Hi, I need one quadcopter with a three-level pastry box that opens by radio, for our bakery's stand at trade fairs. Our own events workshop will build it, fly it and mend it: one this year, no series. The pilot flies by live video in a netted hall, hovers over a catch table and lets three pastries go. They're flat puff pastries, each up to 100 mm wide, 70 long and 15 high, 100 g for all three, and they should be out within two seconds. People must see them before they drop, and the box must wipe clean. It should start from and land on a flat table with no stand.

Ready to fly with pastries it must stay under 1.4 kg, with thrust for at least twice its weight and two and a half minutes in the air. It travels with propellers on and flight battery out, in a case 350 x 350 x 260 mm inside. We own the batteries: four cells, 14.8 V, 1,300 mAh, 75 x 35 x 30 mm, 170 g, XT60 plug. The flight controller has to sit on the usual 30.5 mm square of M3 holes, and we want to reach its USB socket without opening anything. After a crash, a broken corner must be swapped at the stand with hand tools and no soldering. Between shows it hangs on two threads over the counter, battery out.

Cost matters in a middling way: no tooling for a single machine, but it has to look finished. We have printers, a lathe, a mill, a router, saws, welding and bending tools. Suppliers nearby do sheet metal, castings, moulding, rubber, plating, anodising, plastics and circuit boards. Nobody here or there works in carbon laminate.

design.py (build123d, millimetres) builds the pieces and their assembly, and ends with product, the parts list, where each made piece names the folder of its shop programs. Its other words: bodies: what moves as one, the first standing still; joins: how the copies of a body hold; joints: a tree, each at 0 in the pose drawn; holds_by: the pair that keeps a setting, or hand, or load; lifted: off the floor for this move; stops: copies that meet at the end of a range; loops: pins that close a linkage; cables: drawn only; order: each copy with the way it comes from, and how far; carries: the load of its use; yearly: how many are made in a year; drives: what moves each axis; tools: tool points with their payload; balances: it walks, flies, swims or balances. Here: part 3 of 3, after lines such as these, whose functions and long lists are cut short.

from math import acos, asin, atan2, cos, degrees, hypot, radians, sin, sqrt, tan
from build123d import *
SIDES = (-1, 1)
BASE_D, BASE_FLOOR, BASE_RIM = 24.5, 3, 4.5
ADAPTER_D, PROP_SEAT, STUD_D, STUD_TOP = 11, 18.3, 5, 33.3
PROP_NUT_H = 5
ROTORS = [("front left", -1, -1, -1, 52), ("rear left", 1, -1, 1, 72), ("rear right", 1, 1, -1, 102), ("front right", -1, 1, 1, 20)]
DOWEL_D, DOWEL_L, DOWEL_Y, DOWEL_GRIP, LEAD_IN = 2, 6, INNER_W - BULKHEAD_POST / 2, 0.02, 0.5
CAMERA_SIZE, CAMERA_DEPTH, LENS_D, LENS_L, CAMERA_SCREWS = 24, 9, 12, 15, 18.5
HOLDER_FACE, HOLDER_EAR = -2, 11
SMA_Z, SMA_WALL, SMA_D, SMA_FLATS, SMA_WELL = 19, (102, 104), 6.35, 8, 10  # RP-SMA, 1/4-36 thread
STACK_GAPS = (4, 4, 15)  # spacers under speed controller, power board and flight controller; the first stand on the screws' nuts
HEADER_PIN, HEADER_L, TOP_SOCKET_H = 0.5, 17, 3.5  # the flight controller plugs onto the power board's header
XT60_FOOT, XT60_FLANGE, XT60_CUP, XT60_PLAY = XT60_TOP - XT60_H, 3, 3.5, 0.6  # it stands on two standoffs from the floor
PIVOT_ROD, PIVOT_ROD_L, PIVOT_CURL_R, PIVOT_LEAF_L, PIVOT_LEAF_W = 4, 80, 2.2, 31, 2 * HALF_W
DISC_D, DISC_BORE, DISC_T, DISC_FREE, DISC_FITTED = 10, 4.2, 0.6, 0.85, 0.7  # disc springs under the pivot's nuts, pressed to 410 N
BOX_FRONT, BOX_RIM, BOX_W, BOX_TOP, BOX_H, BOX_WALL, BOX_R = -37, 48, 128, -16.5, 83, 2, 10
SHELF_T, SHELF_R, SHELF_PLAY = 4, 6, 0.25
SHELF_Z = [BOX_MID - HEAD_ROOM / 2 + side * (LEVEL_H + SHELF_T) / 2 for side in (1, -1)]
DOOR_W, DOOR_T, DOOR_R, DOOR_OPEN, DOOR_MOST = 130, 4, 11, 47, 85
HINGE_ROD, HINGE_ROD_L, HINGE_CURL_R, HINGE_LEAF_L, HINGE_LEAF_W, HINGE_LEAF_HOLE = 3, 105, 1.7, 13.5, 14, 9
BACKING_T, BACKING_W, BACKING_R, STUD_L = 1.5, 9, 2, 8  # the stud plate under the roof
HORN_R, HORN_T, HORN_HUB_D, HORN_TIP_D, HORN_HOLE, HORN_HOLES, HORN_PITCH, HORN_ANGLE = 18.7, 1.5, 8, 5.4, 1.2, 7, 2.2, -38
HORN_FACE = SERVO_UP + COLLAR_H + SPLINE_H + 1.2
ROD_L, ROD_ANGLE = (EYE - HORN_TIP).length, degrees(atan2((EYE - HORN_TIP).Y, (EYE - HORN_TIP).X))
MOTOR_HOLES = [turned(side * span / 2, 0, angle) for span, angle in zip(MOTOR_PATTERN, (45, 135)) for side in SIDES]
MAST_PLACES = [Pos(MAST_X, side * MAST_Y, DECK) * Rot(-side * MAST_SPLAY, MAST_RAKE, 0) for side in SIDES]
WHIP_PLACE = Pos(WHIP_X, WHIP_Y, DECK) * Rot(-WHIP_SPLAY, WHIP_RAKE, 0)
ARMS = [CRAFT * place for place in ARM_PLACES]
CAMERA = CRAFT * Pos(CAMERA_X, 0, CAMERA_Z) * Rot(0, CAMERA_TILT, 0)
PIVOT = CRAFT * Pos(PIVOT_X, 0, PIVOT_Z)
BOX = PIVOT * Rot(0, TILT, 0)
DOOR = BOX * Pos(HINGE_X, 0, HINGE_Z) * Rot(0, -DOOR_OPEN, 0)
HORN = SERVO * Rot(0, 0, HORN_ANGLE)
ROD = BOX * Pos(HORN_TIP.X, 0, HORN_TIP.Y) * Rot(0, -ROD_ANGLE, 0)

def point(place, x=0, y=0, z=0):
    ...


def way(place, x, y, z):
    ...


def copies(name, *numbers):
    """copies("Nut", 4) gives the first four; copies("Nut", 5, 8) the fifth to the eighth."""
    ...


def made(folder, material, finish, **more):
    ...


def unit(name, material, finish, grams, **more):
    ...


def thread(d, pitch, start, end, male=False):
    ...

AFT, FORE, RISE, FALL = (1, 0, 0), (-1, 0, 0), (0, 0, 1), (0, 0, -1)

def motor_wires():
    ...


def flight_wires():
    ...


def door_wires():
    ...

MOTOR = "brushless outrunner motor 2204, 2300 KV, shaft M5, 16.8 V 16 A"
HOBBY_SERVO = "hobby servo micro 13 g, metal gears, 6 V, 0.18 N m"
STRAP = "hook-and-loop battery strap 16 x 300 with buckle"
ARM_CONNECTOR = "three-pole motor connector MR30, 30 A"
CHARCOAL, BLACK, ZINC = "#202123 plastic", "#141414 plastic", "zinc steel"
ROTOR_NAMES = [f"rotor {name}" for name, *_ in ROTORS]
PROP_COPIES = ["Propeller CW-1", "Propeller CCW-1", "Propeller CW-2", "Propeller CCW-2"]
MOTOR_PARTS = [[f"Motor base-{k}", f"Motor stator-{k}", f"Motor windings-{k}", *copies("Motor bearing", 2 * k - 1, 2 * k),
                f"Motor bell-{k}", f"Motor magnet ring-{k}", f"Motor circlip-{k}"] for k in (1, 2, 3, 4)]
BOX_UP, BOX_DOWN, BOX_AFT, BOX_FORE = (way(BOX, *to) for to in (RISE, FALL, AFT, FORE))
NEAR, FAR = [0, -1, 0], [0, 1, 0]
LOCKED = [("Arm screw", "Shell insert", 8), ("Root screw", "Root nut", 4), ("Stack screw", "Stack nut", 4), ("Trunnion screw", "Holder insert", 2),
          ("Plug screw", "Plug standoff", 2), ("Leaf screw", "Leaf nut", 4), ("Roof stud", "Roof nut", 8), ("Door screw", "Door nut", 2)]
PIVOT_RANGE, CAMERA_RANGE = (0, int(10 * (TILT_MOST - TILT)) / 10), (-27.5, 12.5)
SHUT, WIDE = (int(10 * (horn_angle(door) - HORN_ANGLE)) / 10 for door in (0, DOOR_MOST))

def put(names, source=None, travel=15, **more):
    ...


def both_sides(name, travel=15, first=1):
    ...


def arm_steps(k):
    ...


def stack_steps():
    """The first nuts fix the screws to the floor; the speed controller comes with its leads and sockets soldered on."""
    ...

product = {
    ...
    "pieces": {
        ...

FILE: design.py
        "Door": made("door", "acrylic", "clear"),
        "Hinge leaf": made("hinge_leaf", "steel DC01", ZINC),
        "Hinge tube": made("hinge_tube", "PVC", "white plastic"),
        "Servo strip": made("servo_strip", "structural steel S355", ZINC),
        "Pushrod": made("pushrod", "stainless spring steel 301", "stainless steel"),
        "Motor base": unit(MOTOR, "aluminium 7075", "black anodised", 3.8, threads=[thread(3, 0.5, (x, y, 0), (x, y, BASE_FLOOR)) for x, y in MOTOR_HOLES]),
        "Motor stator": unit(MOTOR, "silicon steel", "steel", 4.8),
        "Motor windings": unit(MOTOR, "copper", "copper", 4),
        "Motor bearing": unit(MOTOR, "bearing steel", "steel", 0.6),
        "Motor bell": unit(MOTOR, "aluminium and steel", "black anodised", 4.4, threads=[thread(STUD_D, 0.8, (0, 0, PROP_SEAT + 5), (0, 0, STUD_TOP), True)]),
        "Motor magnet ring": unit(MOTOR, "steel and neodymium", "blackened steel", 7.5),
        "Motor circlip": unit(MOTOR, "spring steel", "blackened steel", 0.05),
        "Propeller CW": unit("propeller 5 x 4, three blades, clockwise, bore 5", "glass-filled nylon", "#2a2b2d plastic", 3.9),
        "Propeller CCW": unit("propeller 5 x 4, three blades, anticlockwise, bore 5", "glass-filled nylon", "#2a2b2d plastic", 3.9),
        "Propeller nut": unit("flanged nylon-insert lock nut M5, aluminium", "aluminium", "black anodised", 0.6, threads=[thread(STUD_D, 0.8, (0, 0, 0), (0, 0, PROP_NUT_H))]),
        "Arm plug": unit(ARM_CONNECTOR + ", plug", "pa6 and brass", BLACK, 1),
        "Arm socket": unit(ARM_CONNECTOR + ", socket", "pa6 and brass", BLACK, 1.2),
        "Speed controller": unit("four-in-one brushless speed controller board, 4 x 20 A, 16.8 V, holes 30.5, with current sensor and JST SH socket", "FR4", "#1d3a24 plastic", 12),
        "Stack header": unit(f"stacking pin header 2x5, 2 mm pitch, pins {HEADER_L} long", "brass and pbt", "gold", 0.45),
        "Stack socket": unit("pin header, female 2x5, 2 mm pitch, 3.5 mm high", "brass and pbt", BLACK, 0.3),
        "Battery plug": unit("XT60 panel plug, 60 A", "pa6 and brass", "#e0a62b plastic", 5),
        "Flight receiver": unit("radio receiver 2.4 GHz, 5 V 0.1 A, serial output, two aerials", "FR4", "#1d3a24 plastic", 3),
        "Video transmitter": unit("video transmitter 5.8 GHz 25 mW with on-screen display, 16.8 V 0.1 A", "FR4", "steel", 6),
        "Camera": unit("flight camera 24 x 24, M12 lens, 5 V 0.1 A", "abs and glass", BLACK, 12,
                       threads=[thread(2, 0.4, (HOLDER_FACE, side * CAMERA_SCREWS / 2, 0), (HOLDER_FACE + 5, side * CAMERA_SCREWS / 2, 0)) for side in SIDES]),
        "Antenna jack": unit("RP-SMA bulkhead jack", "brass", "gold", 2.5, threads=[thread(SMA_D, 0.706, (0, 0, 0), (0, 0, 7.5), True)]),
        "Video antenna": unit("video antenna 5.8 GHz, circular, RP-SMA", "abs and copper", "#2a2c30 plastic", 11, threads=[thread(SMA_D, 0.706, (0, 0, 0), (6, 0, 0))]),
        "Whip aerial": unit("whip aerial 2.4 GHz", "copper in ptfe", "#d8d2c8 plastic", 0.5),
        "Door pack": unit("battery pack NiMH 6 V 1600 mAh, five 2/3 A cells", "steel cells in pvc", "#f07a1e plastic", 110),
        "Door receiver": unit("radio receiver 2.4 GHz, 6 V, four servo outputs", "pc and FR4", "#4a4644 plastic", 9),
        "Receiver plug": unit("servo plug, three pins, 2.54 mm pitch", "pbt and brass", BLACK, 0.4),
        "Front strap": unit(STRAP, "fabric", "black fabric", 4),
        "Rear strap": unit(STRAP, "fabric", "black fabric", 4),
        "Cable tie": unit("cable tie 4.8 x 200, nylon, 220 N", "pa66", BLACK, 1.3, flexible=True),
        "Lead tie": unit("cable tie 2.5 x 100, nylon, 80 N", "pa66", BLACK, 0.3, flexible=True),
        "Door eye": unit("opened split pin ISO1234 1.6 x 10, zinc-plated steel", "mild steel", ZINC, 0.17, flexible=True),
        "Servo case": unit(HOBBY_SERVO, "pa6, glass-filled", BLACK, 12.3),
        "Servo output": unit(HOBBY_SERVO, "brass", "brass", 0.7, threads=[thread(2, 0.4, (0, 0, HORN_FACE - 1.2), (0, 0, HORN_FACE - 5.7))]),
        "Servo horn": unit(HOBBY_SERVO, "pom", "white plastic", 0.4),
        "Short spacer": unit(f"round spacer M3 x {STACK_GAPS[1]}, bore 3.2, outside 6, nylon", "pa6", "black plastic", 0.09),
        "Long spacer": unit(f"round spacer M3 x {STACK_GAPS[2]}, bore 3.2, outside 6, nylon", "pa6", "black plastic", 0.35),
        "Trunnion washer": unit("large or penny washer ISO7093 M3, 9 x 0.8", "mild steel", "blackened steel", 0.35),
        "Friction washer": unit("self-adhesive rubber washer 3.2 x 9 x 1", "rubber EPDM", "black rubber", 0.07),
        "Disc spring": unit(f"disc spring {DISC_D} x {DISC_BORE} x {DISC_T}, free height {DISC_FREE}, 500 N, mechanically zinc-plated", "spring steel 51CrV4", ZINC, 0.3, flexible=True),
        **{name: {"bought": size, "finish": "stainless steel"} for name, size in {  # their smooth heads face the pastries
            "Roof stud": f"STUD M3x{STUD_L}", "Door screw": "ISO7380 M3x8"}.items()},
        "Pivot rod": {"bought": f"ROD M{PIVOT_ROD}x{PIVOT_ROD_L}", "finish": "brass"},
        **{name: {"bought": size, "finish": "blackened steel"} for name, size in {
            "Arm screw": "ISO7380 M3x10", "Root screw": "ISO7380 M3x8", "Motor screw": "ISO7380 M3x6", "Stack screw": "ISO7380 M3x35", "Plug screw": "ISO7380 M3x8",
            "Trunnion screw": "ISO7380 M3x8", "Tail screw": "TAPPING 2.2x6.5", "Camera screw": "ISO7045 M2x8",
            "Side screw": "ISO7045 M1.6x6", "Servo screw": "ISO7045 M2x5", "Horn screw": "ISO7045 M2x4"}.items()},
        **{name: {"bought": size} for name, size in {
            "Stack nut": "ISO4032 M3", "Shell insert": "INSERT M3x4", "Holder insert": "INSERT M3x4",
            "Root nut": "CLINCH M3", "Leaf nut": "CLINCH M3", "Plug standoff": f"STANDOFF M3x{XT60_FOOT}", "Shell dowel": f"ISO2338 {DOWEL_D}x{DOWEL_L}",
            "Leaf screw": "ISO4762 M3x12", "Pivot nut": "ISO10511 M4", "Roof nut": "ISO4032 M3", "Hinge rod": f"ROD M{HINGE_ROD}x{HINGE_ROD_L}",
            "Hinge nut": "ISO10511 M3", "Door washer": "NYLON M3", "Door nut": "ISO4032 M3"}.items()},
    },

    "bodies": {
        "frame": ["Floor plate-1"],
        **{name: [*MOTOR_PARTS[k][-3:], PROP_COPIES[k], f"Propeller nut-{k + 1}"] for k, name in enumerate(ROTOR_NAMES)},
        "box": ["Box sleeve-1", "Box end-1", *copies("Shelf", 2), *copies("Side screw", 4), *copies("Shelf pin", 4), *copies("Bracket", 2),
                "Pivot rod-1", *copies("Disc spring", 2), *copies("Pivot sleeve", 2), *copies("Pivot nut", 2),
                "Stud plate-1", *copies("Roof stud", 8), *copies("Roof nut", 8), *copies("Hinge leaf", 2),
                "Servo strip-1", "Servo case-1", *copies("Servo screw", 2)],
        "door": ["Door-1", *copies("Hinge leaf", 3, 4), "Hinge rod-1", "Hinge tube-1", *copies("Hinge nut", 2), *copies("Door screw", 2),
                 *copies("Door washer", 2), *copies("Door nut", 2), "Door eye-1"],
        "horn": ["Servo output-1", "Servo horn-1", "Horn screw-1"],
        "pushrod": ["Pushrod-1"],
        "camera": ["Camera holder-1", "Camera-1", *copies("Holder insert", 2), *copies("Camera screw", 2), *copies("Trunnion screw", 2),
                   *copies("Trunnion washer", 2), *copies("Friction washer", 2)],
    },
    "joins": [
        # Heat-set inserts, whose knurls melt into the plastic
        *[[insert, "Shell-1", "press"] for insert in copies("Shell insert", 8)],
        *[[insert, "Camera holder-1", "press"] for insert in copies("Holder insert", 2)],
        *[[piece, "Floor plate-1", "press"] for piece in (*copies("Root nut", 4), *copies("Leaf nut", 4), *copies("Plug standoff", 2), *copies("Shell dowel", 2))],
        *[[stud, "Stud plate-1", "press"] for stud in copies("Roof stud", 8)],
        # Each plug is potted onto its arm with its wires; the mating force presses it onto the arm
        *[[f"Arm plug-{k}", f"Arm-{k}", "glue"] for k in (1, 2, 3, 4)],
        *[[f"Pivot sleeve-{k}", f"Bracket-{k}", "glue"] for k in (1, 2)],
        ["Stack header-1", "Power board-1", "solder"], ["Stack socket-1", "Flight controller-1", "solder"],
        # Double-sided tape, and the adhesive backs of battery pad and washers
        ["Flight receiver-1", "Shell-1", "glue"], ["Video transmitter-1", "Floor plate-1", "glue"], ["Battery pad-1", "Shell-1", "glue"],
        *[[f"{piece}-{k}", f"Arm-{k}", "glue"] for piece in ("Motor pad", "Root cover") for k in (1, 2, 3, 4)],  # epoxy for the pads, which carry the legs
        *[[washer, "Camera holder-1", "glue"] for washer in copies("Friction washer", 2)],
        ["Antenna jack-1", "Tail-1", "glue"], *[[piece, "Shell-1", "glue"] for piece in (*copies("Antenna tube", 2), "Whip aerial-1")],
        # The hooks are only swung into their holes, and catch under the roof and the deck by their toes
        *[[hook, "Shell-1", "linked"] for hook in copies("Hook", 2)],
        ["Cable tie-1", "Shell-1", "tie"], ["Cable tie-1", "Adapter plate-1", "tie"], ["Lead tie-1", "Floor plate-1", "tie"],
        # The straps are drawn tight through their buckles and close by hooks and loops
        ["Front strap-1", "Shell-1", "tie"], ["Rear strap-1", "Shell-1", "tie"], ["Rear strap-1", "Door pack-1", "tie"], ["Rear strap-1", "Door receiver-1", "tie"],
        # The plugs hold by their spring contacts and pull out by hand
        *[[plug, "Door receiver-1", "press"] for plug in copies("Receiver plug", 2)],
        *[[f"Arm socket-{k}", f"Arm plug-{k}", "press"] for k in (1, 2, 3, 4)],
        ["Box end-1", "Box sleeve-1", "glue"], *[[pin, "Box end-1", "glue"] for pin in copies("Shelf pin", 4)],
        # Removable thread-locking compound, and locking varnish on the nuts near acrylic
        *[[f"{screw}-{k}", f"{holder}-{k}", "glue"] for screw, holder, count in LOCKED for k in range(1, count + 1)],
        *[[f"Stack screw-{k}", f"Stack nut-{k + 4}", "glue"] for k in (1, 2, 3, 4)],
        *[[f"Motor screw-{k + 1}", f"Motor base-{k // 4 + 1}", "glue"] for k in range(16)],
        *[[screw, "Servo strip-1", "glue"] for screw in copies("Servo screw", 2)], ["Horn screw-1", "Servo output-1", "glue"],
    ],
    "joints": [
        *[{"name": name, "type": "hinge", "on": "frame", "moves": name, "at": point(arm), "axis": [0, 0, 1]} for name, arm in zip(ROTOR_NAMES, ARMS)],
        {"name": "box pivot", "type": "hinge", "on": "frame", "moves": "box", "at": point(PIVOT), "axis": FAR, "range": list(PIVOT_RANGE),
         "holds_by": ["Pivot sleeve-1", "Pivot leaf-1"], "lifted": True},  # set by hand; the disc springs' 410 N holds 0.43 N m against 0.2 in a sharp climb
        {"name": "servo", "type": "hinge", "on": "box", "moves": "horn", "at": point(HORN, z=HORN_FACE - HORN_T / 2), "axis": NEAR,
         "range": [SHUT, WIDE]},
        {"name": "rod", "type": "hinge", "on": "horn", "moves": "pushrod", "at": point(ROD), "axis": NEAR},
        {"name": "door", "type": "hinge", "on": "box", "moves": "door", "at": point(DOOR), "axis": NEAR, "range": [-DOOR_OPEN, DOOR_MOST - DOOR_OPEN]},
        {"name": "camera tilt", "type": "hinge", "on": "frame", "moves": "camera", "at": point(CAMERA), "axis": FAR, "range": list(CAMERA_RANGE),
         "holds_by": ["Friction washer-1", "Nose-1"]},
    ],
    "stops": [{"joint": "box pivot", "at": PIVOT_RANGE[0], "between": ["Servo strip-1", "Adapter plate-1"]},
              {"joint": "box pivot", "at": PIVOT_RANGE[1], "between": ["Box sleeve-1", "Adapter plate-1"]}],
    "loops": [{"between": ["pushrod", "door"], "at": point(ROD, ROD_L), "axis": NEAR}],
    "drives": [
        *[{"joint": name, "by": [f"Motor base-{k}", f"Motor bell-{k}"], "rated": 0.045, "peak": 0.066, "speed": 204000} for k, name in enumerate(ROTOR_NAMES, 1)],
        {"joint": "servo", "by": ["Servo case-1", "Servo output-1"], "rated": 0.06, "peak": 0.18, "speed": 600},
    ],
    "tools": [{"on": "Shelf-2", "at": point(BOX, (BOX_FRONT + BOX_RIM) / 2, 0, SHELF_Z[1] + SHELF_T / 2), "payload_kg": 0.1}],
    "carries": [{"on": copies("Shelf", 2), "newtons": 1}, {"on": ["Battery pad-1"], "newtons": 1.7}],  # pastries, and the flight pack
    "balances": True,
    # Flight rail: 14.8 V, 21 A in hover and 64 A at full throttle, from a four-cell pack on the XT60 plug.
    #   The pack (170 g) is taken off and not drawn. To fly, the display hooks are swung out and the pack goes on the deck's pad, under both straps,
    #   with door pack and receiver on top of it; the centre of mass then lies 0 to 12 mm behind the rotors' centre, by load and tilt.
    #   Two 12 AWG wires lead to the four-in-one speed controller, which has the current shunt.
    #   Each of its 20 A channels drives one motor (16 A) by three 20 AWG wires, through the arm's MR30 connector; it brakes and senses by the same wires.
    #   A seven-wire lead with JST SH plugs brings the rail and the current signal to the power board, and the four throttle signals back.
    #   As on all such racers the motors' path has no fuse; a resettable fuse of 1 A guards the rest.
    #   The video transmitter (0.1 A) has the fused rail, ground, video and telemetry on a four-wire lead; a coaxial lead runs to its antenna.
    # 5 V rail: 0.3 A from the power board's 2 A converter. Camera (three-wire lead), flight receiver (three-wire lead) and, by the stack header,
    #   the flight controller, whose inertial sensor is on its board. The header also carries four throttle signals, receiver, telemetry, current and voltage.
    #   USB feeds only the flight controller: a diode there shuts it off from this rail. A TVS array at the socket guards its data lines and its supply.
    # Door rail: 6 V, 0.8 A at stall, from the NiMH pack by a two-wire lead to the door receiver, and from there by a three-wire lead to the servo.
    #   That lead runs down behind the tail and is tied under the floor, 135 from its plug: raised by the flight pack, it is too short to come round to a propeller.
    #   The 85 between tie and servo give the slack for the box's tilt.
    # There is no stop button: the transmitter's arming switch, or the loss of its signal, stops the motors.
    "cables": motor_wires() + flight_wires() + door_wires(),
    "order": [
        put("Floor plate-1"), put([*copies("Root nut", 4), *copies("Leaf nut", 4), *copies("Shell dowel", 2)], RISE), put(copies("Plug standoff", 2), FALL, 25),
        *[step for k in (1, 2, 3, 4) for step in arm_steps(k)],
        *stack_steps(),
        put("Battery plug-1", RISE, 20), put(copies("Plug screw", 2), RISE),  # its two wires are soldered once it is screwed down
        put("Video transmitter-1", RISE),
        put("Lead tie-1", in_place="tied"),  # left as a wide loop, and drawn tight once the servo's lead has been passed through it
        {"group": "tail", "steps": [put("Tail-1"), put("Antenna jack-1", FORE)]},
        put("@tail", RISE, 30), put(copies("Tail screw", 2), FALL),
        # The aerials are led into their tubes while the shell lies open; only the receiver's plugged lead joins it to the floor
        {"group": "shell", "steps": [put("Shell-1"), put([*copies("Shell insert", 8), "Flight receiver-1"], FALL, 30), put(copies("Hook", 2), in_place="threaded"),
                                     *[put(f"Antenna tube-{k}", way(mast, *RISE)) for k, mast in enumerate(MAST_PLACES, 1)]]},
        put("@shell", RISE, 45), put(copies("Arm screw", 8), FALL),
        {"group": "camera", "steps": [put("Camera holder-1"), *both_sides("Holder insert"), put("Camera-1", way(CAMERA, *AFT), 25),
                                      put(copies("Camera screw", 2), way(CAMERA, *FORE)), *both_sides("Friction washer")]},
        {"group": "nose", "steps": [put("Nose-1"), put("@camera", AFT, 30)]},
        put("@nose", FORE, 35), *both_sides("Trunnion washer"), *both_sides("Trunnion screw"),
        put("Adapter plate-1", FALL), put("Pivot leaf-1", FALL), put(copies("Leaf screw", 4), FALL), put("Cable tie-1", in_place="tied"),
        {"group": "carrier", "steps": [
            put("Box sleeve-1"), put("Box end-1", BOX_FORE),
            {"group": "studs", "steps": [put("Stud plate-1"), put(copies("Roof stud", 8), BOX_DOWN)]},
            put("@studs", path=[[15 * v for v in BOX_DOWN], [60 * v for v in BOX_AFT]]),
            put(copies("Shelf", 2), BOX_AFT, 90), *both_sides("Side screw"), *both_sides("Side screw", first=3), put(copies("Shelf pin", 4), BOX_FORE),
            {"group": "door", "steps": [
                put("Hinge rod-1"), put("Hinge tube-1", NEAR, 75), *both_sides("Hinge leaf", 35), *both_sides("Hinge leaf", 25, first=3), *both_sides("Hinge nut"),
                put("Door-1", way(DOOR, *FORE)), put(copies("Door washer", 2), way(DOOR, *FORE)),
                put(copies("Door screw", 2), way(DOOR, *FORE)), put(copies("Door nut", 2), way(DOOR, *AFT)), put("Door eye-1", in_place="opened")]},
            put("@door", BOX_UP), put([*copies("Bracket", 2), "Servo strip-1"], BOX_UP),
            put(copies("Roof nut", 8), BOX_UP),  # the brackets are set 0.3 wide on their studs; the pivot's nuts draw them in
            put("Pivot sleeve-1", FAR, 5), put("Pivot sleeve-2", NEAR, 5),
            put(["Servo case-1", "Servo output-1", "Servo horn-1"], NEAR, 30), put([*copies("Servo screw", 2), "Horn screw-1"], NEAR),
            put("Pushrod-1", in_place="threaded")]},  # the horn comes off its spline for this, and goes back on with the door shut
        put("@carrier", FALL, 30), put("Pivot rod-1", NEAR, 85), *both_sides("Disc spring"), *both_sides("Pivot nut"),
        put("Battery pad-1", RISE), put("Door pack-1", RISE), put("Door receiver-1", RISE),
        put("Rear strap-1", in_place="tied"), put("Front strap-1", in_place="tied"), put(copies("Receiver plug", 2), RISE),
        put("Whip aerial-1", way(WHIP_PLACE, *RISE)), put("Video antenna-1", AFT, 20), put(PROP_COPIES, RISE, 20), put(copies("Propeller nut", 4), RISE),
    ],
}
# Pastries are up to 75 long and 16 high, or 20 high at full tilt; they slide on a slope of 30 degrees.
# For a drop from the hover the box is set to full tilt on the table; the craft starts and lands on its legs, which clear the door's swing.
DROP = int(PIVOT_RANGE[1])
product["show"] = [
    {"move": {**{name: sense * 600 * turns for name, (_, _, _, sense, _) in zip(ROTOR_NAMES, ROTORS)}, "servo": servo, "box pivot": tilt}, "seconds": seconds, "steady": True}
    for turns, servo, tilt, seconds in ((0, SHUT, 0, 0.7), (0, SHUT, DROP, 0.9), (3, SHUT, DROP, 1.5), (4, WIDE, DROP, 0.5), (8, WIDE, DROP, 2), (9, SHUT, DROP, 0.5))]
THRUST = 7.5  # newtons from each rotor at full throttle
product["spec"] = {"grams": 990, "volts": 14.8, "mates": [["Flight controller-1", "holes 30.5"]],
                   "loads": [{"on": f"Arm-{k}", "newtons": THRUST, "way": list(RISE), "at": point(arm)} for k, arm in enumerate(ARMS, 1)],
                   "work": [{"drive": "servo", "by": "motor", "out": "door", "travel": DOOR_MOST, "newtons": 30, "rated": 180}]}
